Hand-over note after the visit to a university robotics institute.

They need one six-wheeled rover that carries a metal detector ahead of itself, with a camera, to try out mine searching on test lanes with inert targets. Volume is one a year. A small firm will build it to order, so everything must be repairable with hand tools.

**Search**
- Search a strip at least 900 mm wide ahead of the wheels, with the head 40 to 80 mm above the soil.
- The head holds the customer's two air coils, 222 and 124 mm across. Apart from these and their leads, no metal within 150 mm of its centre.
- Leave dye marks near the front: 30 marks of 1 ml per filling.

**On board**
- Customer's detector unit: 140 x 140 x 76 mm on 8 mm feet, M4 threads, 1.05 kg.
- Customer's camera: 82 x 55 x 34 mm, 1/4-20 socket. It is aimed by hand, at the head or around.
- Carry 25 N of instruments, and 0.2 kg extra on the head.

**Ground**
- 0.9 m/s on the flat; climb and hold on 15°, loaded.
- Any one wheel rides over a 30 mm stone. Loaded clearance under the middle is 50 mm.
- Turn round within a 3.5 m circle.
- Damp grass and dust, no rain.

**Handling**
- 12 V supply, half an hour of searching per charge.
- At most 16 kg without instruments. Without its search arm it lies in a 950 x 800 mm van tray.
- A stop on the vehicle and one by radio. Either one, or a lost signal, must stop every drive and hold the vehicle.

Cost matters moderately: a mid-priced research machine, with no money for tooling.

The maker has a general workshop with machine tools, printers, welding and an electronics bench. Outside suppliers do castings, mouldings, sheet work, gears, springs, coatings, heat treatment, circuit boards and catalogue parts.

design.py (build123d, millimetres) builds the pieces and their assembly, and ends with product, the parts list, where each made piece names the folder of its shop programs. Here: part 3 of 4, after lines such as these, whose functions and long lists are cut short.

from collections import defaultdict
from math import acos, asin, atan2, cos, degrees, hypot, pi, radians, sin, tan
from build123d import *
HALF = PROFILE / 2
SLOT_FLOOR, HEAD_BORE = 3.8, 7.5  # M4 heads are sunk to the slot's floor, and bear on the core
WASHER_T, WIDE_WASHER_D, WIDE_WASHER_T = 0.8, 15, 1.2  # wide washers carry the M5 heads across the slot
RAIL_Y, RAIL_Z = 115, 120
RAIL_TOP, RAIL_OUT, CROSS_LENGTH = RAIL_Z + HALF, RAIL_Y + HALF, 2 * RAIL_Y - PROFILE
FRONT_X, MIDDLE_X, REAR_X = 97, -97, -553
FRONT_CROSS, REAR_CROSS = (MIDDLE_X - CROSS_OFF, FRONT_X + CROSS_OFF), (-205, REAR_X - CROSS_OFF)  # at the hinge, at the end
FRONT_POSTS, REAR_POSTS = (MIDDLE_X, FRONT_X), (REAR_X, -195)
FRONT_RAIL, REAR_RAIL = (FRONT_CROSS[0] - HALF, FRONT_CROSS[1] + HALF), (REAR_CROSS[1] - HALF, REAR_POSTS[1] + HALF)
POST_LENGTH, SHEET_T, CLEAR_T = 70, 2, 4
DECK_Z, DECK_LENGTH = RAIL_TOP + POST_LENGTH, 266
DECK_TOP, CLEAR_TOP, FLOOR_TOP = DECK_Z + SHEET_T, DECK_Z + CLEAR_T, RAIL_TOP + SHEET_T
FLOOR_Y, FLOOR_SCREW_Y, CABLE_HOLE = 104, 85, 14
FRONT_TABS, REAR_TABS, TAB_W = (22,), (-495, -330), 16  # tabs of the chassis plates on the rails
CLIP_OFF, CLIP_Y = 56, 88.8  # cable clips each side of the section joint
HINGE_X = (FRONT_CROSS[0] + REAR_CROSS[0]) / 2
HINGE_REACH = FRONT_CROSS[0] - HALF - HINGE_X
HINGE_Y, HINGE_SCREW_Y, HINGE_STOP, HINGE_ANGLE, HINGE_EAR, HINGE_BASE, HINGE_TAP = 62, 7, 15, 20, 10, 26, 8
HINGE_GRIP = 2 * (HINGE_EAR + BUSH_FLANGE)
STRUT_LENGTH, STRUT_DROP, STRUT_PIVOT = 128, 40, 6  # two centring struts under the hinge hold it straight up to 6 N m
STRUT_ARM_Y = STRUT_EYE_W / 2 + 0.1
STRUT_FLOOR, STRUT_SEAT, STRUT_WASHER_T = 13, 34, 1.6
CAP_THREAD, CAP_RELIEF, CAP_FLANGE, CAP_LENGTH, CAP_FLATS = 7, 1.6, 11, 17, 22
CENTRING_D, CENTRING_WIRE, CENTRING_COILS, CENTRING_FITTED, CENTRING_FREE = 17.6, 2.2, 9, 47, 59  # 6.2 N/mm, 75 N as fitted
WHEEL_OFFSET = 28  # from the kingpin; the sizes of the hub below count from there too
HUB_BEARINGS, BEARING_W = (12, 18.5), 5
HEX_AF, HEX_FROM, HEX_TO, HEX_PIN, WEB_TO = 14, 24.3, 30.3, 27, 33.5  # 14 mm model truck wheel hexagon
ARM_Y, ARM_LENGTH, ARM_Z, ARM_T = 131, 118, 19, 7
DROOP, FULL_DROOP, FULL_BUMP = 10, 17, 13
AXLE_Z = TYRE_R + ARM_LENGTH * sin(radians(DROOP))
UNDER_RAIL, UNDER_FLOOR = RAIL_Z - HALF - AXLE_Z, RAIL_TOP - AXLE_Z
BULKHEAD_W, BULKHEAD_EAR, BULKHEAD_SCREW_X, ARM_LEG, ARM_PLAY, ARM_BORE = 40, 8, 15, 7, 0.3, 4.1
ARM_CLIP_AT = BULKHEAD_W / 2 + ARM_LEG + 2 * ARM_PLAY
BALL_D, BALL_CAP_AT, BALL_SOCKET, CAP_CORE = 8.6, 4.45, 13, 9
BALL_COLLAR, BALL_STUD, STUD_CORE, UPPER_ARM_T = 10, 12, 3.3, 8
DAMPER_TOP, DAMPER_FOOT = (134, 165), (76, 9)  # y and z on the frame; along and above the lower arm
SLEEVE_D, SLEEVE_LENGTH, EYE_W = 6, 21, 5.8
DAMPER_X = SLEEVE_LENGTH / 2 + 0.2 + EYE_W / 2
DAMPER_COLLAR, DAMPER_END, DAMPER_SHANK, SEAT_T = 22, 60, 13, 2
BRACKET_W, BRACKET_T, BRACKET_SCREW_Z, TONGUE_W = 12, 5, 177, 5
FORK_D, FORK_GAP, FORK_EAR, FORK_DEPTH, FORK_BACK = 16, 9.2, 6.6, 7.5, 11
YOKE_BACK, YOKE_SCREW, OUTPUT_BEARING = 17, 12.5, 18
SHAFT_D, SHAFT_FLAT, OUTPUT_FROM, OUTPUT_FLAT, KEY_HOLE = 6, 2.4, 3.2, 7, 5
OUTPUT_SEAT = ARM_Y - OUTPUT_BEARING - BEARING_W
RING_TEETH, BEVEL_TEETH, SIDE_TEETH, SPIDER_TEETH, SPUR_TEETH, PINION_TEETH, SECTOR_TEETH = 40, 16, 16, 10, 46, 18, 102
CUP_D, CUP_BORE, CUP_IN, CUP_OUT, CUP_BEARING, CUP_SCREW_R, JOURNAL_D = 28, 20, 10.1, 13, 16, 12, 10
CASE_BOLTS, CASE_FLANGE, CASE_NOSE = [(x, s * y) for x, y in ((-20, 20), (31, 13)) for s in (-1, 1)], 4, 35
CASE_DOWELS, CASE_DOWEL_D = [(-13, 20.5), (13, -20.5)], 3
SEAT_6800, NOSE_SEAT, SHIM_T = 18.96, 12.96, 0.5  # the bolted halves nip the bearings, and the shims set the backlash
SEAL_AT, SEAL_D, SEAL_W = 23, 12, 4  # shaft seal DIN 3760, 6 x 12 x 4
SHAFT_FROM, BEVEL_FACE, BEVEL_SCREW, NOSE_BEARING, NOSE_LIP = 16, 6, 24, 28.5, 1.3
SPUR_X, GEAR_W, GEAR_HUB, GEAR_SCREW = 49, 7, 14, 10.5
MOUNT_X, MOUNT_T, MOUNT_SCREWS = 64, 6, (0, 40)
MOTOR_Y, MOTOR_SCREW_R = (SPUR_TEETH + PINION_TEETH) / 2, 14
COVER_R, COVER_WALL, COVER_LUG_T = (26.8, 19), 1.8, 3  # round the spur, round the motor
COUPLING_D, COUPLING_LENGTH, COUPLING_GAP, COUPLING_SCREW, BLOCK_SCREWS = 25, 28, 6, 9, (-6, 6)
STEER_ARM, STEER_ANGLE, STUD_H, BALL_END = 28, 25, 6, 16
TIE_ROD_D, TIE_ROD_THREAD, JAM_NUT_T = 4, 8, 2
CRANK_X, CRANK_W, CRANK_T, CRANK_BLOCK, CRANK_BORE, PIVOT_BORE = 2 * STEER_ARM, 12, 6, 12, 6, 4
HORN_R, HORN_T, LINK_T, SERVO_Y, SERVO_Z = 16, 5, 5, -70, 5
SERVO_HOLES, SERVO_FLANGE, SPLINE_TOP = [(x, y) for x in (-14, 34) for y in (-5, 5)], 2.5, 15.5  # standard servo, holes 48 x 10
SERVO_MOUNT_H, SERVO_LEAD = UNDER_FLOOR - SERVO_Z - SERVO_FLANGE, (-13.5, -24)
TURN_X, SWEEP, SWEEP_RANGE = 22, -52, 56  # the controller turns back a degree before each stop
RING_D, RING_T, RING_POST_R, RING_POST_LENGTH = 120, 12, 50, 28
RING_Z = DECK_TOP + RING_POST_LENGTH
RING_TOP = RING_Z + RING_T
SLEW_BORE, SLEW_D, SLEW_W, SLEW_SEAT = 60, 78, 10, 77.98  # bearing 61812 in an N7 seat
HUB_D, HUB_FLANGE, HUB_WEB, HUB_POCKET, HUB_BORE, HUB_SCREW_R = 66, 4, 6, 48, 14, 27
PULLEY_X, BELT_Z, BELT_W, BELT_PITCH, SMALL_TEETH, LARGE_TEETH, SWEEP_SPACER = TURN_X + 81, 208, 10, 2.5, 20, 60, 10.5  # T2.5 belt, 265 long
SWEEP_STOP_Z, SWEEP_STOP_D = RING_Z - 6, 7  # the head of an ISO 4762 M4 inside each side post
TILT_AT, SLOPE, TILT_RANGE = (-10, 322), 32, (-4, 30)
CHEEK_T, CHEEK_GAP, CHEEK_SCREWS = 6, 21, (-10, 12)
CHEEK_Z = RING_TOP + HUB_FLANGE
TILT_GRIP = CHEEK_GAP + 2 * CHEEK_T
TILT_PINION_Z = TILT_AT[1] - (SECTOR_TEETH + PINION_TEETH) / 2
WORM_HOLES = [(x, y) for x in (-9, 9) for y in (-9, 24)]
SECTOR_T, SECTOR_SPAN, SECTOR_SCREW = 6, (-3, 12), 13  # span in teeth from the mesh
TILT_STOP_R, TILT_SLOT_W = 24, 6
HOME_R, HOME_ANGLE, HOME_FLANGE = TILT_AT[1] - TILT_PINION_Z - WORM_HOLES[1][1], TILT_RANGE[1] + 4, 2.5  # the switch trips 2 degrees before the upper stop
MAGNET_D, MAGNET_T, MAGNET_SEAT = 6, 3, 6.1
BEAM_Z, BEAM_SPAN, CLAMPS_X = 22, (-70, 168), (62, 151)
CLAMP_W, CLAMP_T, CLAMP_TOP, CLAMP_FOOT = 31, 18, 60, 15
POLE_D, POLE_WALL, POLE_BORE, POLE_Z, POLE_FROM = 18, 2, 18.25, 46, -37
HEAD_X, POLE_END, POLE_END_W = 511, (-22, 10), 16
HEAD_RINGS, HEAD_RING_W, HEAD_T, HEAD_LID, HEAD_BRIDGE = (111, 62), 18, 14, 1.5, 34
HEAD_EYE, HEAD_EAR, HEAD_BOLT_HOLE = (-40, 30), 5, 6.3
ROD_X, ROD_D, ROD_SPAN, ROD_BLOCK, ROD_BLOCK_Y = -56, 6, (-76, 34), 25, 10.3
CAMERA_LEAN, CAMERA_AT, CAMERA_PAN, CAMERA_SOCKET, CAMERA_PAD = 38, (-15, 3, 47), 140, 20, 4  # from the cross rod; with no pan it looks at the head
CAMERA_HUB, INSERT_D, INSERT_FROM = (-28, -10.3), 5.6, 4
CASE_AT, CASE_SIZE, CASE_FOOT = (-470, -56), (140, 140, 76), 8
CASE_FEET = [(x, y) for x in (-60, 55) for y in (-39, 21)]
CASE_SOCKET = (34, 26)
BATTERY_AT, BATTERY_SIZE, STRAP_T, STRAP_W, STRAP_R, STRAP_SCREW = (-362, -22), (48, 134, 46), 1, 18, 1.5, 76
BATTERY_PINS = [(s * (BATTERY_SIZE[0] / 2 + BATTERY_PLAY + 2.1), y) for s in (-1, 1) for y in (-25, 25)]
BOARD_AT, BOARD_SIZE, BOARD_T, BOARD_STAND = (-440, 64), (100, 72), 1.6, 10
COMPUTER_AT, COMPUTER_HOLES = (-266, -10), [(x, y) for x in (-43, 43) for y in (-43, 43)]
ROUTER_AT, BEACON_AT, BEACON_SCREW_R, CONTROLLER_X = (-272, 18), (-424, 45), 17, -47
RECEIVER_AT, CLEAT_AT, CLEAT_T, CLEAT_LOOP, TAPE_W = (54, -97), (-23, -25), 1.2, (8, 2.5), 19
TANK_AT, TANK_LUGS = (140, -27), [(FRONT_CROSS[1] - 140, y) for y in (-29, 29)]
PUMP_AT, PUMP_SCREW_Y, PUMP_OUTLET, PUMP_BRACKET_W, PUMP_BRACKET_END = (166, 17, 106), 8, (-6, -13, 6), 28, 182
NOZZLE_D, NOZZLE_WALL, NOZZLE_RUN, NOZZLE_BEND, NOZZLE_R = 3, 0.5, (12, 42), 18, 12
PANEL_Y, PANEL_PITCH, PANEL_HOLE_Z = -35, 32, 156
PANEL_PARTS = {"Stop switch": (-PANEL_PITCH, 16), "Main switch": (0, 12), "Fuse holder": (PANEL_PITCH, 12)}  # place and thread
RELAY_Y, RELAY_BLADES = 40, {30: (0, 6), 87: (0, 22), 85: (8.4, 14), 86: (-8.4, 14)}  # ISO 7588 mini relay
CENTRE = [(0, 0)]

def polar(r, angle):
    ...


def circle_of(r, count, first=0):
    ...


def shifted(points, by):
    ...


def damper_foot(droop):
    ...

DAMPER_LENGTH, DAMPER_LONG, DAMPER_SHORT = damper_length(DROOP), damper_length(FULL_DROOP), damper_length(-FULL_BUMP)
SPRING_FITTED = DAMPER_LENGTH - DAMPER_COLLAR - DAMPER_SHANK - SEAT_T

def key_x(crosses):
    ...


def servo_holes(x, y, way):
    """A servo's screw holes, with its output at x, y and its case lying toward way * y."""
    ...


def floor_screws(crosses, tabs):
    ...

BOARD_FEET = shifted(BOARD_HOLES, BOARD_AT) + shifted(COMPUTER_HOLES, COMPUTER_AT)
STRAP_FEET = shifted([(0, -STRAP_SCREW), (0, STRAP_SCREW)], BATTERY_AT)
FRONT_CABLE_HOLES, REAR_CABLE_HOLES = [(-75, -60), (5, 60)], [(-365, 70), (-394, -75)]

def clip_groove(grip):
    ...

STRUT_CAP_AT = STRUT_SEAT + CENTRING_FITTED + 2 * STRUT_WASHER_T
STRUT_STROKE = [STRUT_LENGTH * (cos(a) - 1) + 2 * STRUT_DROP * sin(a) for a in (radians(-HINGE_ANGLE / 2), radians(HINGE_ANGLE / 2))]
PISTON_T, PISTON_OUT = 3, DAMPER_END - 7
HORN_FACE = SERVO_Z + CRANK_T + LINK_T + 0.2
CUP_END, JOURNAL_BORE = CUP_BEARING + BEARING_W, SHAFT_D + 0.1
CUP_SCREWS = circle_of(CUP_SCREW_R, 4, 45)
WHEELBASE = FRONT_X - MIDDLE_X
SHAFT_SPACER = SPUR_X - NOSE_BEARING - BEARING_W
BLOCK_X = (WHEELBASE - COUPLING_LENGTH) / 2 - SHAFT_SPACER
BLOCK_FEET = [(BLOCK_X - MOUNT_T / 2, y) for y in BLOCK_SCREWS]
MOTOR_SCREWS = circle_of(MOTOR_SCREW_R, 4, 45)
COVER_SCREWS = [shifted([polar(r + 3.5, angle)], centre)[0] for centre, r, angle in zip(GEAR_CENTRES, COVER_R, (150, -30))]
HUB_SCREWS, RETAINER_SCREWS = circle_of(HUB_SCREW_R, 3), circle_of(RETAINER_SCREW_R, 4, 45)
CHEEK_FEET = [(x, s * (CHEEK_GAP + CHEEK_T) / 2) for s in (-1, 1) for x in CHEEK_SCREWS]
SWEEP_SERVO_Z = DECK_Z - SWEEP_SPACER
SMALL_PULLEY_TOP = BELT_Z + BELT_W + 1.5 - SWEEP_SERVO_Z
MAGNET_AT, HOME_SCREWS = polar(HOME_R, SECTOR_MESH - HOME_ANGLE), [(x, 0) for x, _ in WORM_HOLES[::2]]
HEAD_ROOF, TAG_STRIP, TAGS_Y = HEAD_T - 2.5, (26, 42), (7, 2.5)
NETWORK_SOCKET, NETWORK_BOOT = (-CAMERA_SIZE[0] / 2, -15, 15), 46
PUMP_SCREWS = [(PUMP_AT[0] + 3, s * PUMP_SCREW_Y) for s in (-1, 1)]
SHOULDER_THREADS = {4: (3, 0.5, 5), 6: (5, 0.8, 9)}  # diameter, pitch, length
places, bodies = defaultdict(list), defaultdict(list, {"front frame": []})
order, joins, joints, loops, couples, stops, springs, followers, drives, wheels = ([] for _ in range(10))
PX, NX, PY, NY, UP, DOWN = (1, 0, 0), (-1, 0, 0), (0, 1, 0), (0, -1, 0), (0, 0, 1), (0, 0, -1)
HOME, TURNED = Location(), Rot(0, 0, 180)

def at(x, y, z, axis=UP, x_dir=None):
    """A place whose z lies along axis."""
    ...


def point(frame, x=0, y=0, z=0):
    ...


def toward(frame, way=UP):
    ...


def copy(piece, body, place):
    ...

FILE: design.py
def put(steps, names, frame=HOME, way=UP, travel=60):
    steps.append({"put": names, "from": toward(frame, way), "travel": travel} if steps else {"put": names})


def fit(steps, piece, body, place, way=UP, travel=60, join=None):
    """One copy in one step; way is where it comes from, in its own coordinates."""
    name = copy(piece, body, place)
    put(steps, [name], place, way, travel)
    if join:
        joins.append([name, *join])
    return name


def fit_all(steps, piece, body, spots, travel=60):
    names = [copy(piece, body, place) for place in spots]
    put(steps, names, spots[0], UP, travel)
    return names


def fit_on_washers(steps, piece, body, spots, washer=("Washer M4", WASHER_T)):
    fit_all(steps, washer[0], body, spots)
    fit_all(steps, piece, body, [place * Pos(0, 0, washer[1]) for place in spots])


def fit_group(steps, name, inner, frame=HOME, way=UP, travel=80):
    first = not steps
    steps += [{"group": name, "steps": inner}, {"put": ["@" + name]}]
    if not first:
        steps[-1].update({"from": toward(frame, way), "travel": travel})


def fit_bearing(steps, size, inner_body, outer_body, place, way=UP, shaft=None, seat=None, travel=40):
    rings = [copy(f"Bearing {size} inner ring", inner_body, place), copy(f"Bearing {size} outer ring", outer_body, place)]
    put(steps, rings, place, way, travel)
    # Outer rings are pressed in; an inner ring is a push fit on its shaft
    joins.extend([ring, mate, "press"] for ring, mate in zip(rings, (shaft, seat)) if mate)
    return rings


def joint(name, kind, on, moves, frame, axis=UP, **more):
    joints.append({"name": name, "type": kind, "on": on, "moves": moves, "at": point(frame), "axis": toward(frame, axis), **more})


def loop(a, b, frame, axis=UP, **more):
    loops.append({"between": [a, b], "at": point(frame), "axis": toward(frame, axis), **more})


def gears(follows, drive, ratio, between):
    couples.append({"follows": follows, "drive": drive, "ratio": ratio, "between": between})


# An axle's own x points toward its pinion and its tie rods.
AXLES = {"front": Pos(FRONT_X, 0, AXLE_Z) * TURNED, "middle": Pos(MIDDLE_X, 0, AXLE_Z), "rear": Pos(REAR_X, 0, AXLE_Z)}
STEERING_SEAT = at(CRANK_X, SERVO_Y, SERVO_Z, DOWN, PY)


def build_section(steps, body, word, crosses, posts, tabs, axles, top_nuts, end_nuts):
    """A ladder of two rails and two cross members, with its posts, slot nuts, hinge brackets and chassis plate."""
    way, wide = 1 if crosses[1] > crosses[0] else -1, ("Wide washer M5", WIDE_WASHER_T)
    for s in (-1, 1):
        side = []
        bar = fit(side, f"{word} rail", body, Pos(0, s * RAIL_Y, RAIL_Z))
        for x in sorted(point(AXLES[a], CRANK_X)[0] for a in axles):
            fit(side, "Slot nut", body, at(x, s * RAIL_OUT, RAIL_Z, (0, s, 0)), PX, 420)
        for x in tabs:
            fit(side, "Slot nut", body, Pos(x, s * RAIL_Y, RAIL_TOP), PX, 420)
        fit(side, "Dowel 5x30", body, at(key_x(crosses), s * RAIL_OUT, RAIL_Z, (0, -s, 0)), join=(bar, "press"))
        fit_all(side, "Post", body, [Pos(x, s * RAIL_Y, RAIL_TOP) for x in posts])
        fit_on_washers(side, "Button screw M5x30", body, [at(x, s * RAIL_Y, RAIL_Z - HALF, DOWN) for x in posts], wide)
        for a in axles:
            fit(side, "Slot nut", body, at(point(AXLES[a])[0], s * RAIL_OUT, BRACKET_SCREW_Z, (0, s, 0), UP), PX)
        fit_group(steps, f"{body} side {s}", side, way=(0, s, 0))
        for piece, x in zip(("Hinge member", "End member"), crosses) if s < 0 else ():
            fit(steps, piece, body, at(x, 0, RAIL_Z, UP, (way, 0, 0)), (0, way, 0))
            for y in sorted([-FLOOR_SCREW_Y, FLOOR_SCREW_Y] + (top_nuts if x == crosses[1] else [])):
                fit(steps, "Slot nut", body, at(x, y, RAIL_TOP, UP, PY), PX, CROSS_LENGTH)
            for y in end_nuts if x == crosses[1] else ():
                fit(steps, "Slot nut", body, at(x + way * HALF, y, RAIL_Z, (way, 0, 0)), PX, CROSS_LENGTH)
        fit_on_washers(steps, "Button screw M5x30", body, [at(x, s * RAIL_OUT, RAIL_Z, (0, s, 0)) for x in crosses], wide)
    for s in (-1, 1):
        place, ear = Pos(HINGE_X, s * HINGE_Y, RAIL_Z) * (TURNED if way > 0 else HOME), []
        bracket = fit(ear, "Hinge bracket", body, place)
        fit(ear, "Hinge bush", body, place * at(0, 0.05, 0, PY), DOWN, join=(bracket, "press"))
        fit_group(steps, f"{body} hinge {s}", ear, place, PX)
        fit_all(steps, "Cap screw M4x20", body, [place * at(-HINGE_REACH - HALF - SLOT_FLOOR, t * HINGE_SCREW_Y, 0, NX) for t in (-1, 1)])
    plate = fit(steps, f"{word} plate", body, Pos(0, 0, RAIL_TOP), travel=100)
    fit_on_washers(steps, "Button screw M4x8", body, [Pos(x, y, FLOOR_TOP) for x, y in floor_screws(crosses, tabs)])
    joins.extend([clip, plate, "glue"] for clip in fit_all(steps, "Cable clip", body, [Pos(HINGE_X + way * CLIP_OFF, s * CLIP_Y, FLOOR_TOP) for s in (-1, 1)]))
    return plate


def build_differential(axle, frame):
    """Returns its steps and its ring gear."""
    place, steps, carrier = AXLES[axle], [], f"{axle} differential"
    joint(f"{axle} axle", "hinge", frame, carrier, place, PY)
    cup = fit(steps, "Differential cup", carrier, place * at(0, 0, 0, NY, UP))
    first, second = corner_name(axle, -1), corner_name(axle, 1)
    inner = fit(steps, "Side gear", f"{first} output", place * at(0, 0, 0, NY, DOWN), DOWN)
    put(steps, [copy("Thrust washer", carrier, place * at(0, 0, 0, axis) * Pos(0, 0, CUP_IN - SHIM_T)) for axis in (UP, DOWN)], place, PY)
    spiders = [copy("Spider gear", f"{axle} spider {k}", place * at(0, 0, 0, axis)) for k, axis in ((1, UP), (2, DOWN))]
    put(steps, spiders, place, PY)
    fit(steps, "Dowel 3x28", carrier, place * Pos(0, 0, -CUP_D / 2), join=(cup, "press"))
    outer = fit(steps, "Side gear", f"{second} output", place * at(0, 0, 0, PY, DOWN))
    lid = place * at(0, 0, 0, PY)
    ring = fit(steps, "Ring gear", carrier, lid)
    fit_all(steps, "Cap screw M2x8", carrier, [lid * Pos(x, y, CUP_OUT) for x, y in CUP_SCREWS])
    for s, journal in ((-1, cup), (1, ring)):
        fit_bearing(steps, 6800, carrier, frame, place * at(0, s * CUP_BEARING, 0, (0, s, 0)), shaft=journal)
    for name in (first, second):
        joint(f"{name} output", "hinge", carrier, f"{name} output", place, PY)
    for k, axis in ((1, UP), (2, DOWN)):
        joint(f"{axle} spider {k}", "hinge", carrier, f"{axle} spider {k}", place * at(0, 0, 0, axis) * Pos(0, 0, SIDE_TEETH / 2))
        gears(f"{axle} spider {k}", f"{first} output", SIDE_TEETH / SPIDER_TEETH, [spiders[k - 1], inner])
    gears(f"{second} output", f"{axle} spider 1", -SPIDER_TEETH / SIDE_TEETH, [outer, spiders[0]])
    return steps, ring

def build_coupled_shaft(steps, frame, body, place):
    """A second axle's pinion shaft, which it returns. It has two bearings of its own, and the coupling takes up the offset between the shafts."""
    line, seat, tail = place * at(0, 0, 0, PX, DOWN), place * at(BLOCK_X, 0, 0, NX, NY), []
    middle = line * Pos(0, 0, WHEELBASE / 2)
    fit(steps, "Coupling", body, middle, DOWN, 100)
    block = fit(tail, "Bearing block", frame, seat)
    rings = fit_bearing(tail, 686, body, frame, seat, DOWN, seat=block)
    shaft = fit(tail, "Centre shaft", body, line, DOWN, join=(rings[0], "press"))
    fit(tail, "Shaft spacer", body, line * Pos(0, 0, BLOCK_X))
    fit_group(steps, "coupled shaft", tail, line, DOWN, 100)
    fit_all(steps, "Set screw M4x5", body, [middle * at(SHAFT_FLAT + 5, 0, s * COUPLING_SCREW, PX) for s in (-1, 1)])
    return shaft


def build_drive(steps, frame, axles, shaft_piece):
    """Motor, spur stage, centre shaft and the differentials of one section, hung under its chassis plate."""
    name, place, train = axles[0], AXLES[axles[0]], []
    shaft_body, rotor = f"{name} shaft", f"{name} motor"
    line = place * at(0, 0, 0, PX, DOWN)
    mount_place, holder = place * at(MOUNT_X, 0, 0, PX), []
    shaft = fit(train, shaft_piece, shaft_body, line)
    spur = fit(train, "Spur", shaft_body, line * Pos(0, 0, SPUR_X), DOWN)
    fit(train, "Set screw M4x5", shaft_body, line * at(SHAFT_FLAT + 5, 0, SPUR_X + GEAR_SCREW, PX))
    mount = fit(holder, "Motor mount", frame, mount_place)
    fit_bearing(holder, 686, shaft_body, frame, mount_place, DOWN, shaft, mount)
    face, hub = place * at(MOUNT_X + MOUNT_T, MOTOR_Y, 0, NX, DOWN), place * at(SPUR_X, MOTOR_Y, 0, PX, DOWN)
    motor = [copy(f"{name.title()} motor", frame, face), copy(f"{name.title()} motor shaft", rotor, face)]
    put(holder, motor, face, DOWN)
    fit_all(holder, "Cap screw M3x10", frame, [face * Pos(x, y, MOUNT_T) for x, y in MOTOR_SCREWS])
    first = fit(holder, "Pinion", rotor, hub, DOWN)
    fit(holder, "Set screw M4x5", rotor, hub * at(SHAFT_FLAT + 5, 0, GEAR_SCREW, PX))
    fit_group(train, f"{name} motor mount", holder, place, PX, 140)
    fit(train, "Gear cover", frame, mount_place, DOWN)
    fit_all(train, "Button screw M3x8", frame, [mount_place * at(x, y, -COVER_LUG_T, DOWN) for x, y in COVER_SCREWS])
    fit(train, "Shaft spacer", shaft_body, line * Pos(0, 0, SPUR_X - SHAFT_SPACER), DOWN)
    joint(shaft_body, "hinge", frame, shaft_body, line * Pos(0, 0, NOSE_BEARING))
    for axle in axles:
        end = AXLES[axle] * at(0, 0, 0, PX, DOWN)
        if axle != name:
            shaft = build_coupled_shaft(train, frame, shaft_body, AXLES[axle])
        fit_bearing(train, 686, shaft_body, frame, end * Pos(0, 0, NOSE_BEARING), DOWN, shaft)
        pinion = fit(train, "Bevel pinion", shaft_body, end, DOWN)
        fit(train, "Set screw M4x5", shaft_body, end * at(SHAFT_FLAT + 5, 0, BEVEL_SCREW, PX))
        inside, ring = build_differential(axle, frame)
        fit_group(train, f"{axle} differential", inside, AXLES[axle], NX)
        gears(f"{axle} axle", shaft_body, (-1 if axle == name else 1) * BEVEL_TEETH / RING_TEETH, [ring, pinion])
        half = []
        case = fit(half, "Upper case", frame, AXLES[axle])
        joins.extend([pin, case, "press"] for pin in fit_all(half, "Dowel 3x8", frame, [AXLES[axle] * at(x, y, CASE_FLANGE, DOWN) for x, y in CASE_DOWELS]))
        fit_group(steps, f"{axle} upper case", half, way=DOWN)
    fit_group(steps, f"{name} drive train", train, way=DOWN)
    for axle in axles:
        for piece, y in (("Bearing shim", CUP_END), ("Shaft seal", SEAL_AT)):
            put(steps, [copy(piece, frame, AXLES[axle] * at(0, s * y, 0, (0, s, 0))) for s in (-1, 1)], way=DOWN)
        fit(steps, "Lower case", frame, AXLES[axle], DOWN)
        fit_all(steps, "Cap screw M3x45", frame, [AXLES[axle] * Pos(x, y, UNDER_FLOOR + SHEET_T) for x, y in CASE_BOLTS])
        fit_all(steps, "Lock nut M3", frame, [AXLES[axle] * at(x, y, -CASE_FLANGE, DOWN, PY) for x, y in CASE_BOLTS])
    hangers = [place * Pos(MOUNT_X + MOUNT_T / 2, y) for y in MOUNT_SCREWS] + [AXLES[axle] * Pos(*foot) for axle in axles[1:] for foot in BLOCK_FEET]
    fit_all(steps, "Cap screw M3x10", frame, [spot * Pos(0, 0, UNDER_FLOOR + SHEET_T) for spot in hangers])  # last, when the shafts have lined their hangers up
    joint(f"{name} drive", "hinge", frame, rotor, face, DOWN)
    gears(shaft_body, f"{name} drive", -PINION_TEETH / SPUR_TEETH, [spur, first])
    drives.append({"joint": f"{name} drive", "by": motor, "rated": 0.5, "peak": 1, "speed": 4980, "brake": True})


def fit_servo(steps, word, frame, moving, place, way=UP):
    servo = [copy(f"{word} servo", frame, place), copy(f"{word} servo output", moving, place)]
    put(steps, servo, place, way)
    return servo


def build_steering(steps, frame, axle):
    """The servo's horn is a third crank of the drag link, so the wheels turn as far as the servo."""
    place, horn, link = AXLES[axle], f"{axle} horn", f"{axle} drag link"
    seat = place * STEERING_SEAT
    fit(steps, "Servo mount", frame, seat * Pos(0, 0, -SERVO_FLANGE - SERVO_MOUNT_H))
    servo = fit_servo(steps, "Steering", frame, horn, seat)
    fit_all(steps, "Cap screw M3x40", frame, [place * Pos(x, y, UNDER_FLOOR + SHEET_T) for x, y in servo_holes(CRANK_X, SERVO_Y, 1)])
    fit_all(steps, "Lock nut M3", frame, [seat * at(x, y, 0, UP, PY) for x, y in SERVO_HOLES])
    under = place * Pos(CRANK_X - HORN_R, 0, -CRANK_T)
    fit(steps, "Drag link", link, under * Pos(0, 0, -LINK_T - 0.1), DOWN)
    for s in (-1, 1):
        fit(steps, "Shoulder screw 4x5", f"{corner_name(axle, s)} crank", under * at(0, s * ARM_Y, 0, DOWN))
    fit(steps, "Servo horn", horn, seat)
    fit(steps, "Button screw M3x10", horn, seat * Pos(0, 0, HORN_FACE + HORN_T))
    fit(steps, "Shoulder screw 4x5", link, seat * Pos(0, -HORN_R, HORN_FACE - 0.1))
    joint(f"{axle} steering", "hinge", frame, horn, seat * Pos(0, 0, 8), DOWN, range=[-STEER_ANGLE, STEER_ANGLE])
    joint(link, "hinge", horn, link, under * Pos(0, SERVO_Y, -LINK_T - 2))
    for s in (-1, 1):
        loop(link, f"{corner_name(axle, s)} crank", under * Pos(0, s * ARM_Y, -LINK_T / 2))
    drives.append({"joint": f"{axle} steering", "by": servo, "rated": 1.2, "peak": 2.4, "speed": 300})


def corner_name(axle, side):
    return f"{axle} {'left' if (AXLES[axle] * Pos(0, side, 0)).position.Y > 0 else 'right'}"


def build_bulkhead(steps, frame, n, inner):
    """Its bearing is pressed in on the bench; the output shaft goes in alone, and is turned until its flat finds the side gear."""
    output, axis, bench = f"{n} output", inner * at(0, -ARM_Y, 0, PY, DOWN), []
    bulkhead = fit(bench, "Bulkhead", frame, inner)
    rings = fit_bearing(bench, 686, output, frame, axis * Pos(0, 0, OUTPUT_SEAT), seat=bulkhead)
    fit_group(steps, f"{n} bulkhead", bench, way=DOWN)
    fit_all(steps, "Cap screw M4x20", frame, [inner * Pos(s * BULKHEAD_SCREW_X, RAIL_Y - ARM_Y, RAIL_Z + SLOT_FLOOR - AXLE_Z) for s in (-1, 1)], 100)
    fit(steps, "Output shaft", output, axis, UP, 140, (rings[0], "press"))


def build_half_shaft(steps, n, inner, outer):
    """From the yoke to the stub axle, which it returns."""
    output, shaft, wheel, line = f"{n} output", f"{n} half shaft", f"{n} wheel", []
    fit(line, "Half shaft", shaft, inner * Rot(-DROOP, 0, 0) * at(0, 0, 0, PY, UP))
    ends = {}
    for word, centre, piece, body, axis in (("inner", inner, "Yoke", output, NY), ("outer", outer, "Stub axle", wheel, PY)):
        cross = f"{n} {word} cross"
        block = fit(line, "Joint block", cross, centre * at(0, 0, 0, axis), travel=20)
        fit(line, "Joint pin", cross, centre * at(0, 0, 0, PX), travel=25)
        ends[word] = fit(line, piece, body, centre * at(0, 0, 0, axis), travel=25)
        fit(line, "Dowel 2x16", cross, centre * Pos(0, 0, -8), travel=25, join=(block, "press"))
    fit_group(steps, shaft, line, inner, PY, 40)
    fit(steps, "Set screw M4x5", output, inner * at(0, -YOKE_SCREW, -SHAFT_FLAT - 5, DOWN))
    joint(f"{n} inner thin pin", "hinge", output, f"{n} inner cross", inner)
    joint(f"{n} inner thick pin", "hinge", f"{n} inner cross", shaft, inner, PX)
    joint(f"{n} outer thick pin", "hinge", shaft, f"{n} outer cross", outer, PX)
    for ear in (-1, 1):
        loop(f"{n} outer cross", wheel, outer * Pos(0, 0, ear * (FORK_D + FORK_GAP) / 4))
    return ends["outer"]


def build_dampers(steps, frame, axle, n, place):
    """Two coil-over dampers, whose pistons end the wheel's travel."""
    top, (y, z), lower, mount = place * Pos(0, DAMPER_TOP[0], DAMPER_TOP[1] - AXLE_Z), damper_foot(DROOP), f"{n} lower arm", []
    bracket = fit(mount, "Shock bracket", frame, top)
    fit(mount, "Damper sleeve", frame, top * at(0, 0, 0, PX), join=(bracket, "press"))
    fit_group(steps, f"{n} shock bracket", mount, place, PY)
    fit(steps, "Button screw M4x10", frame, place * at(0, RAIL_OUT + BRACKET_T, BRACKET_SCREW_Z - AXLE_Z, PY))
    for k, s in ((1, -1), (2, 1)):
        barrel, rod, damper = f"{n} damper {k}", f"{n} damper rod {k}", []
        eye = top * at(s * DAMPER_X, 0, 0, (0, y - DAMPER_TOP[0], z - DAMPER_TOP[1]))
        foot = eye * at(0, 0, DAMPER_LENGTH, DOWN)
        pair = [copy("Damper body", barrel, eye), copy("Damper rod", rod, foot)]
        put(damper, pair)
        spring = fit(damper, f"{axle.title()} spring", frame, eye * Pos(0, 0, DAMPER_COLLAR), travel=110)
        seat = copy("Spring seat", rod, foot * Pos(0, 0, DAMPER_SHANK))
        damper.append({"put": [seat], "path": [toward(foot, (0, 0, 1.7)), toward(foot, (-20, 0, 0))]})
        fit_group(steps, barrel, damper, eye, toward(eye.inverse() * place, (0, 0.8, 0.6)))
        for body, end in ((frame, top), (lower, place * Pos(0, y, z - AXLE_Z))):
            fit(steps, "Shoulder screw 4x6", body, end * at(s * SLEEVE_LENGTH / 2, 0, 0, (s, 0, 0)), travel=15)
        joint(barrel, "hinge", frame, barrel, eye, PX)
        joint(rod, "slide", barrel, rod, eye * Pos(0, 0, PISTON_OUT), range=[DAMPER_SHORT - DAMPER_LENGTH, DAMPER_LONG - DAMPER_LENGTH])
        loop(rod, lower, foot, PX)
        springs.append({"copy": spring, "from": [barrel, point(eye, z=DAMPER_COLLAR)], "to": [rod, point(eye, z=DAMPER_COLLAR + SPRING_FITTED)]})
    stops.extend({"joint": f"{n} suspension", "at": end, "between": pair} for end in (DROOP - FULL_DROOP, DROOP + FULL_BUMP))


def fit_pivot_ball(steps, body, place, root):
    ball = root * at(0, ARM_LENGTH, 0, PY)
    put(steps, [copy("Pivot ball", body, ball)], place, PY)
    steps[-1]["turn"] = {"at": point(ball), "axis": toward(place, PX), "angle": DROOP}


def build_corner(steps, frame, axle, side):
    n, place, steered = corner_name(axle, side), AXLES[axle] * (HOME if side > 0 else TURNED), axle != "middle"
    lower, upper, carrier, wheel, tie = (f"{n} {word}" for word in ("lower arm", "upper arm", "hub carrier", "wheel", "tie rod"))
    crank = f"{n} crank" if steered else frame
    inner, lean = place * Pos(0, ARM_Y, 0), Rot(-DROOP, 0, 0)
    outer = inner * Pos(0, *polar(ARM_LENGTH, -DROOP))
    build_bulkhead(steps, frame, n, inner)
    # Uneven ground moves the suspension
    joint(f"{n} suspension", "hinge", frame, lower, inner * Pos(0, 0, -ARM_Z), PX, range=[DROOP - FULL_DROOP, DROOP + FULL_BUMP], lifted=True)
    joint(upper, "hinge", frame, upper, inner * Pos(0, 0, ARM_Z), PX)
    joint(f"{n} kingpin", "ball", lower, carrier, outer * Pos(0, 0, -ARM_Z))
    joint(wheel, "hinge", carrier, wheel, Pos(point(outer, y=HUB_BEARINGS[1])), PY)
    loop(upper, carrier, outer * Pos(0, 0, ARM_Z), type="ball")
    stub = build_half_shaft(steps, n, inner, outer)

    links, hub = [], outer * at(0, 0, 0, PY)
    knuckle = fit(links, "Hub carrier", carrier, outer)
    fit(links, "Heat-set insert M3", carrier, outer * at(side * STEER_ARM, 0, 0, DOWN), DOWN, join=(knuckle, "press"))  # melted in
    fit_bearing(links, 688, wheel, carrier, hub * Pos(0, 0, HUB_BEARINGS[0]), DOWN, stub, knuckle)
    fit(links, "Bearing spacer", wheel, hub)
    fit_bearing(links, 688, wheel, carrier, hub * Pos(0, 0, HUB_BEARINGS[1]), UP, stub, knuckle)
    pivot = AXLES[axle] * Pos(CRANK_X, side * ARM_Y, 0)
    near, far, link = (inner * Pos(side * STEER_ARM, 0, STUD_H)), (outer * Pos(side * STEER_ARM, 0, STUD_H)), []
    fit(link, "Tie rod", tie, near * lean * at(0, BALL_END - TIE_ROD_THREAD, 0, PY))
    fit(link, "Jam nut", tie, near * lean * at(0, BALL_END, 0, PY), DOWN, 12)
    for ball, body, turn in ((near, crank, HOME), (far, carrier, TURNED)):
        put(link, [copy("Ball end", tie, ball * lean * turn), copy("Ball stud", body, ball)], ball * lean * turn, NY)
    fit_group(links, tie, link)
    high, low, wishbone = inner * Pos(0, 0, ARM_Z) * lean, inner * Pos(0, 0, -ARM_Z) * lean, []
    fit_pivot_ball(links, upper, place, high)
    fit(links, "Upper arm", upper, high * Pos(0, 0, -UPPER_ARM_T / 2), NY, 20)
    fit_group(steps, f"{n} links", links, place, PY, 180)
    if steered:
        fit(steps, "Crank block", frame, inner * Pos(side * CRANK_X, 0, 0), PY)
    fit(steps, "Bellcrank" if steered else "Toe bracket", crank, pivot, DOWN)
    fit_on_washers(steps, "Button screw M4x18", frame, [place * at(side * CRANK_X, RAIL_OUT + CRANK_BLOCK, RAIL_Z - AXLE_Z, PY)])
    fit_pivot_ball(steps, lower, place, low)
    arm = fit(wishbone, "Lower arm", lower, low)
    fit(wishbone, "Damper sleeve", lower, low * at(0, *DAMPER_FOOT, PX), join=(arm, "press"))
    steps += [{"group": lower, "steps": wishbone}, {"put": ["@" + lower], "path": [toward(low, (0, -BALL_STUD - 0.5, 0)), toward(low, (0, 0, -50))]}]
    fit_all(steps, "Ball cap", carrier, [outer * at(0, BALL_CAP_AT, z, PY) for z in (-ARM_Z, ARM_Z)])
    fit_all(steps, "Arm pin", frame, [inner * at(0, 0, z, (-side, 0, 0)) for z in (-ARM_Z, ARM_Z)])
    put(steps, [copy("E-clip 3.2", frame, inner * at(s * ARM_CLIP_AT, 0, z, (s, 0, 0), NY)) for z in (-ARM_Z, ARM_Z) for s in (-1, 1)], place, PY, 10)
    if steered:
        fit(steps, "Shoulder screw 6x6", frame, pivot * at(0, 0, 0.1, DOWN))
        joint(crank, "hinge", frame, crank, pivot * Pos(0, 0, -CRANK_T / 2))
    joint(tie, "ball", crank, tie, near)
    loop(tie, carrier, far, type="ball")
    build_dampers(steps, frame, axle, n, place)

    fit(steps, "Wheel hexagon", wheel, hub)
    fit(steps, "Dowel 2x12", wheel, hub * at(0, -6, HEX_PIN, PY), join=(stub, "press"))
    middle, mounted = hub * Pos(0, 0, WHEEL_OFFSET), []
    rim = fit(mounted, "Rim", wheel, middle)
    tread = at(*point(middle), PY, DOWN)
    tyre = [copy("Tyre", wheel, tread), copy("Tyre foam", wheel, tread)]
    put(mounted, tyre, middle, UP, 100)
    joins.append([tyre[0], rim, "glue"])
    fit_group(steps, wheel, mounted, middle, UP, 120)
    fit(steps, "Washer M5", wheel, hub * Pos(0, 0, WEB_TO))
    fit(steps, "Lock nut M5", wheel, hub * Pos(0, 0, WEB_TO + 1))
    wheels.append([wheel, tyre[0]])


def build_running_gear(steps, frame, axles, shaft):
    build_drive(steps, frame, axles, shaft)
    for axle in axles:
        for side in (-1, 1):
            build_corner(steps, frame, axle, side)
    build_steering(steps, frame, axles[0])


TANK, PUMP, CONTROLLER = Pos(*TANK_AT, FLOOR_TOP), Pos(PUMP_AT), Pos(CONTROLLER_X, -RAIL_Y, RAIL_TOP)
NOZZLE = PUMP * Pos(PUMP_OUTLET) * at(0, 2, 0, UP, NY)
NOZZLE_TIP = NOZZLE * Pos(NOZZLE_RUN[0], 0, -NOZZLE_R) * Rot(0, NOZZLE_BEND, 0) * Pos(NOZZLE_RUN[1], 0, NOZZLE_R)


def build_front(steps):
    body, lugs = "front frame", shifted(TANK_LUGS, TANK_AT)
    build_section(steps, body, "Front", FRONT_CROSS, FRONT_POSTS, FRONT_TABS, ("front", "middle"), [y for _, y in lugs], [PUMP_AT[1] + s * PUMP_SCREW_Y for s in (-1, 1)])
    fit_all(steps, "Grommet", body, [Pos(x, y, RAIL_TOP) for x, y in FRONT_CABLE_HOLES])
    build_running_gear(steps, body, ("front", "middle"), "Centre shaft")
    put(steps, [copy("Speed controller", body, CONTROLLER), copy("Terminal strip", body, CONTROLLER)], travel=100)
    joins.append(["Speed controller-1", "Front rail-1", "glue"])  # double-sided foam tape
    put(steps, [copy(piece, body, Pos(*RECEIVER_AT, FLOOR_TOP)) for piece in ("Receiver", "Receiver cap")], travel=100)
    joins.append(["Receiver-1", "Front plate-1", "glue"])  # double-sided foam tape
    put(steps, [copy("Tank", body, TANK), copy("Tank lid", body, TANK)], travel=100)
    joins.append(["Tank lid-1", "Tank-1", "press"])
    fit_all(steps, "Button screw M4x10", body, [Pos(x, y, FLOOR_TOP + 3) for x, y in lugs])
    fit(steps, "Pump bracket", body, Pos(0, PUMP_AT[1], 0), PX)
    fit_on_washers(steps, "Button screw M4x8", body, [at(FRONT_RAIL[1] + SHEET_T, PUMP_AT[1] + s * PUMP_SCREW_Y, RAIL_Z, PX) for s in (-1, 1)])
    fit(steps, "Pump", body, PUMP, PX)
    fit_all(steps, "Button screw M3x8", body, [at(x, PUMP_AT[1] + y, PUMP_AT[2] - SHEET_T, DOWN) for x, y in PUMP_SCREWS])
    fit(steps, "Nozzle", body, NOZZLE, PX, 20, ("Pump-1", "glue"))


CASE, ROUTER, BEACON = Pos(*CASE_AT, FLOOR_TOP), Pos(*ROUTER_AT, CLEAR_TOP), Pos(*BEACON_AT, CLEAR_TOP)
PLUG = CASE * Pos(CASE_SOCKET[0], 8 - CASE_SIZE[1] / 2, CASE_SOCKET[1])
BOARD, COMPUTER = (Pos(*spot, RAIL_TOP + BOARD_STAND) for spot in (BOARD_AT, COMPUTER_AT))
BATTERY, RELAY, PANEL = Pos(*BATTERY_AT, FLOOR_TOP), Pos(REAR_CROSS[1], RELAY_Y, FLOOR_TOP), at(REAR_RAIL[0], PANEL_Y, 0, NX, NY)


def build_rear(steps):
    body = "rear frame"
    plate = build_section(steps, body, "Rear", REAR_CROSS, REAR_POSTS, REAR_TABS, ("rear",), [RELAY_Y], [PANEL_Y + s * PANEL_PITCH for s in (-1, 1)])
    fit_all(steps, "Grommet", body, [Pos(x, y, RAIL_TOP) for x, y in REAR_CABLE_HOLES])
    feet = BOARD_FEET + shifted(BATTERY_PINS, BATTERY_AT)
    joins.extend([name, plate, "press"] for name in fit_all(steps, "Standoff", body, [Pos(x, y, RAIL_TOP) for x, y in feet]))
    joins.extend([name, plate, "press"] for name in fit_all(steps, "Clinch nut", body, [at(x, y, RAIL_TOP, DOWN) for x, y in STRAP_FEET]))
    build_running_gear(steps, body, ("rear",), "Rear shaft")
    fit(steps, "Controller board", body, BOARD, travel=100)
    computer = fit(steps, "Computer", body, COMPUTER, travel=100)
    fit(steps, "Computer heat sink", body, COMPUTER, join=(computer, "glue"))  # heat-conducting adhesive
    fit_all(steps, "Button screw M3x8", body, [Pos(x, y, RAIL_TOP + BOARD_STAND + BOARD_T) for x, y in BOARD_FEET])
    fit(steps, "Battery", body, BATTERY, travel=100)
    padded = []
    strap = fit(padded, "Battery strap", body, BATTERY)
    fit(padded, "Battery pad", body, BATTERY, DOWN, join=(strap, "glue"))
    fit_group(steps, "battery strap", padded, travel=100)
    fit_all(steps, "Button screw M3x8", body, [Pos(x, y, FLOOR_TOP + STRAP_T) for x, y in STRAP_FEET])
    fit(steps, "Battery plug", body, BATTERY, NY, 20, ("Battery-1", "press"))  # its sprung contacts hold it, and it pulls out by hand
    fit(steps, "Relay", body, RELAY)
    fit_on_washers(steps, "Button screw M4x10", body, [RELAY * Pos(0, 0, 2)])
    fit(steps, "Tail panel", body, PANEL)
    fit_on_washers(steps, "Button screw M4x8", body, [PANEL * Pos(s * PANEL_PITCH, RAIL_Z, SHEET_T) for s in (-1, 1)])
    for piece, (x, d) in PANEL_PARTS.items():
        seat = PANEL * (at(x, PANEL_HOLE_Z, 0, DOWN) if piece == "Main switch" else Pos(x, PANEL_HOLE_Z, SHEET_T))
        fit(steps, piece, body, seat, travel=45)
        fit(steps, f"Panel nut M{d}", body, seat * at(0, 0, -SHEET_T, DOWN), travel=45)
    fit(steps, "Detector case", body, CASE, travel=100)
    fit_all(steps, "Button screw M4x10", body, [CASE * at(x, y, -SHEET_T, DOWN) for x, y in CASE_FEET])
    fit(steps, "Detector plug", body, PLUG, NY, 12)
    steps.append({"put": [copy("Tape band", body, Pos(REAR_POSTS[1], -RAIL_Y, DECK_Z))], "in_place": "wound"})
    joins.append(["Tape band-1", "Post-6", "glue"])
    lid = []
    fit(lid, "Clear plate", body, Pos(0, 0, DECK_Z))
    put(lid, [copy(f"Beacon {word}", body, BEACON) for word in ("stem", "base", "lens", "cap")])
    fit_all(lid, "Button screw M4x10", body, [BEACON * at(x, y, -CLEAR_T, DOWN) for x, y in circle_of(BEACON_SCREW_R, 2)])
    fit_group(steps, "clear plate", lid, travel=120)
    fit_all(steps, "Button screw M5x12", body, [Pos(x, s * RAIL_Y, CLEAR_TOP) for x in REAR_POSTS for s in (-1, 1)])
    put(steps, [copy("Router", body, ROUTER), copy("Aerial", body, ROUTER)])
    joins.append(["Router-1", "Clear plate-1", "glue"])  # hook-and-loop tape


def build_strut(steps, side):
    name, inside = f"{'left' if side > 0 else 'right'} strut", []
    rod, line = f"{name} rod", at(HINGE_X - STRUT_LENGTH / 2, side * HINGE_Y, RAIL_Z - STRUT_DROP, PX)
    far, shoulder, coil = line * at(0, 0, STRUT_LENGTH, DOWN), line * at(0, 0, STRUT_CAP_AT, DOWN), line * Pos(0, 0, STRUT_SEAT + STRUT_WASHER_T)
    pushed, pulled = f"{name} inner washer", f"{name} outer washer"
    fit(inside, "Strut rod", rod, far)
    cap = fit(inside, "Strut cap", name, line * Pos(0, 0, STRUT_CAP_AT), DOWN)
    outer = fit(inside, "Wide washer M6", pulled, shoulder)
    spring = fit(inside, "Centring spring", name, coil, DOWN)
    inner = fit(inside, "Wide washer M6", pushed, line * Pos(0, 0, STRUT_SEAT), DOWN)
    fit(inside, "Shoulder screw 6x50", rod, shoulder, travel=70)
    barrel = fit(inside, "Strut barrel", name, line, DOWN, 80)
    fit_group(steps, name, inside, way=DOWN)
    for body, eye, way in (("rear frame", line, 1), ("front frame", far, -1)):
        fit(steps, "Shoulder screw 6x6", body, eye * at(way * STRUT_ARM_Y, 0, 0, (-way, 0, 0)), travel=18)
    joint(name, "hinge", "rear frame", name, line, PX)
    joint(rod, "slide", name, rod, line * Pos(0, 0, STRUT_CAP_AT + CAP_LENGTH / 2), range=STRUT_STROKE)
    loop(rod, "front frame", far, PX)
    for body, washer, seat, place, stroke in ((pushed, inner, barrel, coil, -STRUT_STROKE[0]), (pulled, outer, cap, shoulder, STRUT_STROKE[1])):
        joint(body, "slide", rod, body, place, range=[0, stroke])
        followers.append({"joint": body, "between": [washer, seat], "toward": -1})
    springs.append({"copy": spring, "from": [pushed, point(coil)], "to": [pulled, point(coil, z=CENTRING_FITTED)]})


def build_section_joint(steps):
    rear = []
    build_rear(rear)
    fit_group(steps, "rear section", rear, way=NX, travel=120)
    for s in (-1, 1):
        line = at(HINGE_X, s * (HINGE_Y + HINGE_GRIP / 2), RAIL_Z, (0, -s, 0), DOWN)
        fit(steps, "Hinge pin", "front frame", line, DOWN)
        fit(steps, "E-clip 6", "front frame", line * Pos(0, 0, clip_groove(HINGE_GRIP)[0]), NX)
    # Uneven ground bends the section joint
    joint("section pitch", "hinge", "front frame", "rear frame", Pos(HINGE_X, HINGE_Y, RAIL_Z), PY, range=[-HINGE_ANGLE, HINGE_ANGLE], lifted=True)
    stops.extend({"joint": "section pitch", "at": s * HINGE_ANGLE, "between": ["Hinge bracket-1", "Hinge bracket-3"]} for s in (-1, 1))
    for s in (-1, 1):
        build_strut(steps, s)


TABLE = Pos(TURN_X, 0, 0) * Rot(0, 0, SWEEP)
BOOM = TABLE * Pos(TILT_AT[0], 0, TILT_AT[1]) * Rot(0, SLOPE, 0)
HEAD_PIVOT = BOOM * Pos(HEAD_X, 0, POLE_Z) * Rot(0, -SLOPE, 0)
HEAD = HEAD_PIVOT * Pos(-HEAD_EYE[0], 0, -HEAD_EYE[1])
CROSS_ROD = BOOM * Pos(ROD_X, 0, BEAM_Z) * Rot(0, -SLOPE, 0)
CAMERA_SEAT = CROSS_ROD * Rot(0, CAMERA_LEAN, 0) * Pos(CAMERA_AT)
CAMERA = CAMERA_SEAT * Rot(0, 0, CAMERA_PAN) * Pos(-CAMERA_SOCKET, 0, 1)
CLEAT, SWEEP_SEAT = at(*CLEAT_AT, DECK_Z, DOWN), at(PULLEY_X, 0, SWEEP_SERVO_Z, UP, NY)
WORM = TABLE * at(TILT_AT[0], -TILT_GRIP / 2, TILT_PINION_Z, PY, NX)


def build_turntable():
    """Hub, cheeks, tilt motor and sector with the beam. Pivot pin and stop pin line the cheeks up before the hub is screwed on."""
    steps, body, hub_place = [], "turntable", TABLE * Pos(0, 0, RING_TOP)
    cheeks = [TABLE * at(0, y, CHEEK_Z, NY) for y in (-CHEEK_GAP / 2, TILT_GRIP / 2)]
    near = fit(steps, "Cheek", body, cheeks[0])
    motor = [copy("Tilt motor", body, WORM), copy("Tilt motor shaft", "tilt pinion", WORM)]
    put(steps, motor + [copy("Encoder cap", body, WORM), copy("Encoder plug", body, WORM)], WORM, DOWN)
    fit_all(steps, "Button screw M3x10", body, [WORM * Pos(x, y, CHEEK_T) for x, y in WORM_HOLES])
    wheel = WORM * at(0, 0, CHEEK_T + 0.5 + GEAR_HUB, DOWN)
    pinion = fit(steps, "Pinion", "tilt pinion", wheel, DOWN)
    fit(steps, "Set screw M4x5", "tilt pinion", wheel * at(SHAFT_FLAT + 5, 0, GEAR_SCREW, PX))
    beam, plate = [], BOOM * at(0, SECTOR_T / 2, 0, NY)
    sector = fit(beam, "Sector", "boom", plate)
    fit(beam, "Magnet", "boom", plate * Pos(MAGNET_AT), DOWN, join=(sector, "glue"))
    fit(beam, "Tilt bush", "boom", BOOM * at(0, 0.1 - CHEEK_GAP / 2, 0, PY), DOWN, join=(sector, "press"))
    fit(beam, "Beam", "boom", BOOM * Pos(0, 0, BEAM_Z))
    fit_all(beam, "Cap screw M4x20", "boom", [BOOM * Pos(s * SECTOR_SCREW, 0, BEAM_Z + SLOT_FLOOR) for s in (-1, 1)])
    fit_group(steps, "beam", beam, TABLE, PY)
    side, home = [], TABLE * at(TILT_AT[0], CHEEK_GAP / 2, TILT_AT[1] - HOME_R, NY)
    far = fit(side, "Cheek", body, cheeks[1])
    fit(side, "Home switch", body, home)
    fit_all(side, "Button screw M3x14", body, [home * Pos(x, y, HOME_FLANGE) for x, y in HOME_SCREWS])
    fit_all(side, "Lock nut M3", body, [home * at(x, y, -CHEEK_T, DOWN) for x, y in HOME_SCREWS])
    fit_group(steps, "far cheek", side, TABLE, PY)
    line = BOOM * at(0, TILT_GRIP / 2, 0, NY, DOWN)
    fit(steps, "Tilt pin", body, line, DOWN)
    fit(steps, "E-clip 6", body, line * Pos(0, 0, clip_groove(TILT_GRIP)[0]), NX)
    pin = fit(steps, "Dowel 5x30", body, TABLE * at(TILT_AT[0], -15, TILT_AT[1] - TILT_STOP_R, PY), join=(near, "press"))
    joins.append([pin, far, "press"])
    hub = fit(steps, "Turntable hub", body, hub_place, DOWN)
    fit_all(steps, "Cap screw M3x12", body, [hub_place * at(x, y, HUB_FLANGE - HUB_WEB, DOWN) for x, y in CHEEK_FEET])
    joint("sweep", "hinge", "front frame", body, hub_place * Pos(0, 0, -SLEW_W / 2), range=[-SWEEP_RANGE - SWEEP, SWEEP_RANGE - SWEEP])
    joint("pole tilt", "hinge", body, "boom", BOOM, NY, range=list(TILT_RANGE))
    stops.extend({"joint": "pole tilt", "at": end, "between": [sector, pin]} for end in TILT_RANGE)
    joint("tilt pinion", "hinge", body, "tilt pinion", WORM, DOWN)
    gears("tilt pinion", "pole tilt", -SECTOR_TEETH / PINION_TEETH, [pinion, sector])
    drives.append({"joint": "pole tilt", "by": motor, "rated": 5, "peak": 10, "speed": 20, "brake": True})
    return steps, hub

def build_deck(steps):
    body, deck, slew, centre, seat = "front frame", [], [], Pos(TURN_X, 0, 0), SWEEP_SEAT
    feet = shifted(circle_of(RING_POST_R, 4), (TURN_X, 0))
    ring = fit(slew, "Ring", body, centre * Pos(0, 0, RING_Z))
    table, hub = build_turntable()
    under = TABLE * Pos(0, 0, RING_TOP - SLEW_W)
    fit_bearing(slew, 61812, "turntable", body, under, UP, hub, ring)
    fit(slew, "Bearing retainer", body, centre * Pos(0, 0, RING_TOP))
    fit_all(slew, "Button screw M3x8", body, [centre * Pos(x, y, RING_TOP + SHEET_T) for x, y in RETAINER_SCREWS])
    fit_group(slew, "turntable", table)
    large = fit(slew, "Large pulley", "turntable", under, DOWN)
    fit_all(slew, "Cap screw M3x10", "turntable", [under * at(x, y, -4, DOWN) for x, y in HUB_SCREWS])
    fit(deck, "Deck", body, Pos(0, 0, DECK_Z))
    fit_all(deck, "Ring post", body, [Pos(x, y, DECK_TOP) for x, y in feet[::2]])
    for s in (-1, 1):
        post, slot = [], centre * at(0, s * (RING_POST_R - HALF), SWEEP_STOP_Z, (0, -s, 0), UP)
        fit(post, "Ring post", body, centre * Pos(0, s * RING_POST_R, DECK_TOP))
        fit(post, "Slot nut", body, slot, PX)
        fit(post, "Washer M4", body, slot)
        screw = fit(post, "Cap screw M4x6", body, slot * Pos(0, 0, WASHER_T))
        fit_group(deck, f"stop post {s}", post)
        stops.append({"joint": "sweep", "at": -s * SWEEP_RANGE - SWEEP, "between": [large, screw]})
    fit_all(deck, "Button screw M5x12", body, [at(x, y, DECK_Z, DOWN) for x, y in feet])
    fit(deck, "Servo spacer", body, seat, DOWN)
    servo = fit_servo(deck, "Sweep", body, "sweep pulley", seat, DOWN)
    fit_all(deck, "Button screw M3x20", body, [Pos(x, y, DECK_TOP) for x, y in servo_holes(PULLEY_X, 0, -1)])
    fit_all(deck, "Lock nut M3", body, [seat * at(x, y, -SERVO_FLANGE, DOWN, PY) for x, y in SERVO_HOLES], 12)
    fit(deck, "Button screw M3x8", body, Pos(*CLEAT_AT, DECK_TOP))
    fit(deck, "Cable cleat", body, CLEAT)
    fit(deck, "Lock nut M3", body, CLEAT * Pos(0, 0, CLEAT_T))
    small = fit(deck, "Small pulley", "sweep pulley", seat)
    fit(deck, "Button screw M3x20", "sweep pulley", seat * Pos(0, 0, SMALL_PULLEY_TOP))
    belt = fit(deck, "Belt", body, centre * Pos(0, 0, BELT_Z))
    fit_group(deck, "slewing ring", slew)
    fit_all(deck, "Button screw M5x20", body, [Pos(x, y, RING_TOP) for x, y in feet], 25)
    fit_group(steps, "deck", deck, travel=100)
    fit_all(steps, "Button screw M5x12", body, [Pos(x, s * RAIL_Y, DECK_TOP) for x in FRONT_POSTS for s in (-1, 1)], 20)
    joint("sweep pulley", "hinge", body, "sweep pulley", seat * Pos(0, 0, 8))
    couples.append({"follows": "sweep pulley", "drive": "sweep", "between": [small, large], "belt": belt})
    drives.append({"joint": "sweep", "by": servo, "rated": 1.8, "peak": 3.5, "speed": 60})


def build_pole(steps):
    for piece, x in zip(("Upper clamp", "Lower clamp"), CLAMPS_X):
        fit(steps, piece, "boom", BOOM * at(x, 0, 0, PX), PY)
        fit(steps, "Button screw M4x30", "boom", BOOM * at(x, CLAMP_W / 2, BEAM_Z, PY))
    line = BOOM * Pos(0, 0, POLE_Z)
    pole = fit(steps, "Pole", "boom", line, NX, 500)
    fit(steps, "Set screw M5x5", "boom", line * Pos(CLAMPS_X[0], 0, POLE_D / 2 + 5))
    fit(steps, "Set screw M5x5", "boom", line * at(CLAMPS_X[1], POLE_D / 2 + 5, 0, PY))
    fit(steps, "Pole cap", "boom", line * Pos(POLE_FROM, 0, 0), NX, join=(pole, "press"))
    eye = fit(steps, "Pole end", "boom", line * Pos(HEAD_X, 0, 0), PX, join=(pole, "glue"))
    head = []
    shell = fit(head, "Search head", "search head", HEAD)
    fit(head, "Gland", "search head", HEAD * Pos(0, 0, HEAD_T))
    fit(head, "Gland nut", "search head", HEAD * at(0, 0, HEAD_ROOF, DOWN))
    for piece in ("Transmit coil", "Receive coil", "Tag strip", "Head lid"):
        fit(head, piece, "search head", HEAD, DOWN, join=(shell, "glue"))
    washers = [fit(head, "Friction washer", "search head", HEAD_PIVOT * at(0, s * POLE_D / 2, 0, (0, -s, 0)), PX, 25) for s in (-1, 1)]
    fit_group(steps, "search head", head, BOOM, PX, 60)
    grip = POLE_D / 2 + HEAD_EAR
    fit(steps, "Nylon bolt", "search head", HEAD_PIVOT * at(0, -grip, 0, NY))
    fit(steps, "Nylon wing nut", "search head", HEAD_PIVOT * at(0, grip, 0, PY))
    joint("head tilt", "hinge", "boom", "search head", HEAD_PIVOT, PY, range=[-30, 36], after={"pole tilt": TILT_RANGE[1]}, holds_by=[washers[0], eye])

    body, top = "camera", []
    rod = fit(steps, "Cross rod", body, CROSS_ROD * at(0, 0, 0, PY), travel=120)
    block = CROSS_ROD * Rot(0, -SLOPE, 0) * at(0, ROD_BLOCK_Y, 0, PY, UP)
    fit(steps, "Rod block", body, block)
    fit(steps, "Cap screw M4x8", body, block * at(ROD_D / 2 + 8, 0, ROD_BLOCK / 2, PX))
    thumb = fit(steps, "Thumb screw", "boom", BOOM * at(BEAM_SPAN[0] - 1, 0, BEAM_Z, NX))
    bracket = fit(top, "Camera bracket", body, CROSS_ROD)
    fit(top, "Heat-set insert M4", body, CROSS_ROD * at(-INSERT_FROM, sum(CAMERA_HUB) / 2, 0, NX), join=(bracket, "press"))  # melted in
    washer = fit(top, "Friction washer", body, CAMERA_SEAT)
    case = [copy(piece, "camera case", CAMERA) for piece in ("Camera", "Camera front", "Camera back")]
    put(top, case, CAMERA)
    fit(top, "Tripod screw", "camera case", CAMERA_SEAT * at(0, 0, -CAMERA_PAD, DOWN), travel=14)
    fit(top, "Network plug", "camera case", CAMERA * Pos(NETWORK_SOCKET), NX, 20, (case[2], "snap"))
    fit_group(steps, "camera", top, CROSS_ROD, NY, 100)
    fit(steps, "Set screw M4x5", body, CROSS_ROD * at(-ROD_D / 2 - 5, sum(CAMERA_HUB) / 2, 0, NX))
    joint("camera tilt", "hinge", "boom", body, CROSS_ROD, NY, range=[-13, 179], holds_by=[thumb, rod])
    joint("camera pan", "hinge", body, "camera case", CAMERA_SEAT, holds_by=[washer, case[0]])


def build_rover():
    build_front(order)
    build_section_joint(order)
    build_deck(order)
    build_pole(order)


def placed(name, piece):
    return [place * piece for place in places[name]]


# ---------------------------------------------------------------- Pieces


def thread(male, d, pitch, start, end):
    return {"male": male, "d": d, "pitch": pitch, "from": start, "to": end}


def tapped(d, pitch, spots, start, end):
    return [thread(False, d, pitch, [x, y, start], [x, y, end]) for x, y in spots]


def bought(name, finish, material, grams, threads=()):
    return {"bought": name, "finish": finish, "material": material, "grams": grams, **({"threads": list(threads)} if threads else {})}


ALUMINIUM, STEEL = "aluminium 6061-T6", "alloy steel 42CrMo4"
MADE = {
    ("aluminium 6063-T6", "aluminium"): ["Front rail", "Rear rail", "End member", "Hinge member", "Post", "Ring post", "Beam"],
    ("aluminium 5052-H32", "aluminium"): ["Front plate", "Rear plate", "Deck", "Tail panel", "Pump bracket", "Bearing retainer"],
    ("aluminium 5052-H32", "black paint"): ["Battery strap"],
    (ALUMINIUM, "aluminium"): ["Hinge bracket", "Bulkhead", "Shock bracket", "Bellcrank", "Crank block", "Toe bracket", "Drag link", "Wheel hexagon",
                               "Differential cup", "Motor mount", "Ring", "Turntable hub", "Cheek", "Sector", "Upper clamp", "Lower clamp", "Rod block", "Bearing block"],
    (ALUMINIUM, "black anodised"): ["Upper arm", "Strut rod"],
    ("acetal (POM)", "black plastic"): ["Strut barrel", "Strut cap"],
    ("acrylic", "clear"): ["Clear plate"],
    ("phosphor bronze", "bronze"): ["Hinge bush", "Tilt bush"],
    ("brass C360", "brass"): ["Damper sleeve", "Tie rod", "Joint block", "Bearing spacer", "Shaft spacer"],
    ("aluminium 7075-T6", "aluminium"): ["Spur"],
    ("stainless steel 303", "stainless steel"): ["Hinge pin", "Tilt pin", "Arm pin", "Cross rod", "Pinion", "Joint pin"],
    ("stainless steel 420", "stainless steel"): ["Output shaft", "Centre shaft", "Rear shaft"],
    (STEEL, "blackened steel"): ["Stub axle", "Yoke", "Half shaft"],
    ("stainless steel 304", "steel"): ["Front spring", "Middle spring", "Rear spring", "Centring spring"],
    ("PA12", "black plastic"): ["Lower arm", "Hub carrier", "Spring seat", "Upper case", "Lower case", "Gear cover", "Servo mount", "Servo spacer",
                                "Large pulley", "Camera bracket", "Pole end"],
    ("PA12", "#565c34 paint"): ["Search head"],
    ("ABS", "#565c34 paint"): ["Head lid"],
    ("PA12", "chrome"): ["Rim"],  # mirror paint, not plating
    ("phenolic laminate", "#6b7048 paint"): ["Pole"],
    ("FR4", "green plastic"): ["Controller board"],
}
# Screws, studs and set screws that go into metal without a lock nut get thread locker, which is not among the joins
SCREWS = {"Cap screw": ("ISO4762", [(2, 8), (3, 10), (3, 12), (3, 40), (3, 45), (4, 6), (4, 8), (4, 20)]),
          "Button screw": ("ISO7380", [(3, 8), (3, 10), (3, 14), (3, 20), (4, 8), (4, 10), (4, 18), (4, 30), (5, 12), (5, 20), (5, 30)]),
          "Set screw": ("ISO4026", [(4, 5), (5, 5)])}
TYRE, DAMPER, BALL_JOINT = "model truck tyre 150 x 92 with foam insert", "oil damper for model trucks, 125 long, stroke 32", "ball joint 5.8, M4 end, M3 stud"
DRIVE_MOTOR = "planetary gear motor 36 mm, 12 V 45 W, 830 rpm, 0.5 N m, with encoder and spring-applied brake of {} N m"
FRONT_MOTOR, REAR_MOTOR = DRIVE_MOTOR.format(0.6), DRIVE_MOTOR.format(1.3)
TILT_MOTOR = "worm gear motor 12 V 6 W, 20 rpm, 1 N m, with encoder"
STEERING_SERVO, SWEEP_SERVO = "standard servo 6 V, 2.4 N m, metal gears", "one-turn standard servo 6 V, 1.3 N m, metal gears"
NETWORK_CAMERA, WIRELESS_ROUTER, BEACON_LAMP = "network camera 5 V 2.5 W", "wireless router 5 V 4 W with aerial", "LED beacon 12 V 2 W, blue, on a stem"
SPEED_CONTROLLER = "two-channel speed controller 12 V, limited to 2 x 10 A, with 6 V 5 A servo supply"
STOP_RECEIVER = "radio receiver 12 V for the remote stop, with a 3 A contact that opens without the signal"
MODEL_TANK, SLEW_BEARING = "model fuel tank 45 ml with pickup tube and vented lid", "sealed ball bearing 61812, 60 x 78 x 10"

pieces = {name: {"folder": name.lower().replace(" ", "_"), "material": material, "finish": finish} for (material, finish), names in MADE.items() for name in names}
pieces |= {f"{kind} M{d}x{length}": {"bought": f"{standard} M{d}x{length}", "finish": "zinc steel"} for kind, (standard, sizes) in SCREWS.items() for d, length in sizes}
pieces |= {f"Bearing {size} {ring} ring": {"bought": f"BEARING {size}"} for size in (686, 688, 6800) for ring in ("inner", "outer")}
pieces |= {f"Dowel {size}": {"bought": f"ISO2338 {size}"} for size in ("3x8", "3x28", "5x30")}
pieces |= {f"Dowel 2x{length}": bought(f"hardened dowel pin ISO 8734 2 x {length}", "steel", "bearing steel 100Cr6", 0.4) for length in (12, 16)}
pieces |= {f"Shoulder screw {d}x{length}": bought(f"shoulder screw {d} x {length}, M{m}", "steel", STEEL, grams, [thread(True, m, pitch, [0, 0, 0], [0, 0, -reach])])
           for d, length, grams in ((4, 5, 1.5), (4, 6, 1.6), (6, 6, 5), (6, 50, 15)) for m, pitch, reach in [SHOULDER_THREADS[d]]}
pieces |= {f"Panel nut M{d}": bought(f"panel nut M{d} x 1", "zinc steel", "mild steel S235", 2, tapped(d, 1, CENTRE, 0, 3)) for d in (12, 16)}
pieces |= {
    "Lock nut M3": {"bought": "ISO10511 M3"},
    "Lock nut M5": {"bought": "ISO7040 M5"},
    "Jam nut": {"bought": "ISO4035 M4"},
    "Clinch nut": {"bought": "CLINCH M3"},
    "Washer M4": {"bought": "ISO7089 M4"},
    "Washer M5": {"bought": "ISO7089 M5"},
    "Wide washer M5": bought("wide washer ISO 7093 M5", "zinc steel", "mild steel S235", 1.5),
    "Wide washer M6": bought("wide washer ISO 7093 M6", "zinc steel", "mild steel S235", 2.8),
    "Thrust washer": bought("hardened shim DIN 988 3 x 6 x 0.5", "steel", "spring steel", 0.1),
    "Bearing shim": bought("shim pack 15 x 19 x 0.5, in leaves of 0.1", "steel", "spring steel", 0.4),
    "Shaft seal": bought("shaft seal DIN 3760 6 x 12 x 4", "black rubber", "rubber NBR", 0.7),
    "Magnet": {"bought": f"MAGNET {MAGNET_D}x{MAGNET_T}"},
    "E-clip 3.2": {"bought": "DIN6799 3.2"},
    "E-clip 6": {"bought": "DIN6799 6"},
    "Standoff": {"bought": f"STANDOFF M3x{BOARD_STAND}"},
    "Slot nut": bought("T-slot nut M4 for slot 5", "zinc steel", "mild steel S235", 3, tapped(4, 0.7, CENTRE, -0.4, -5.8)),
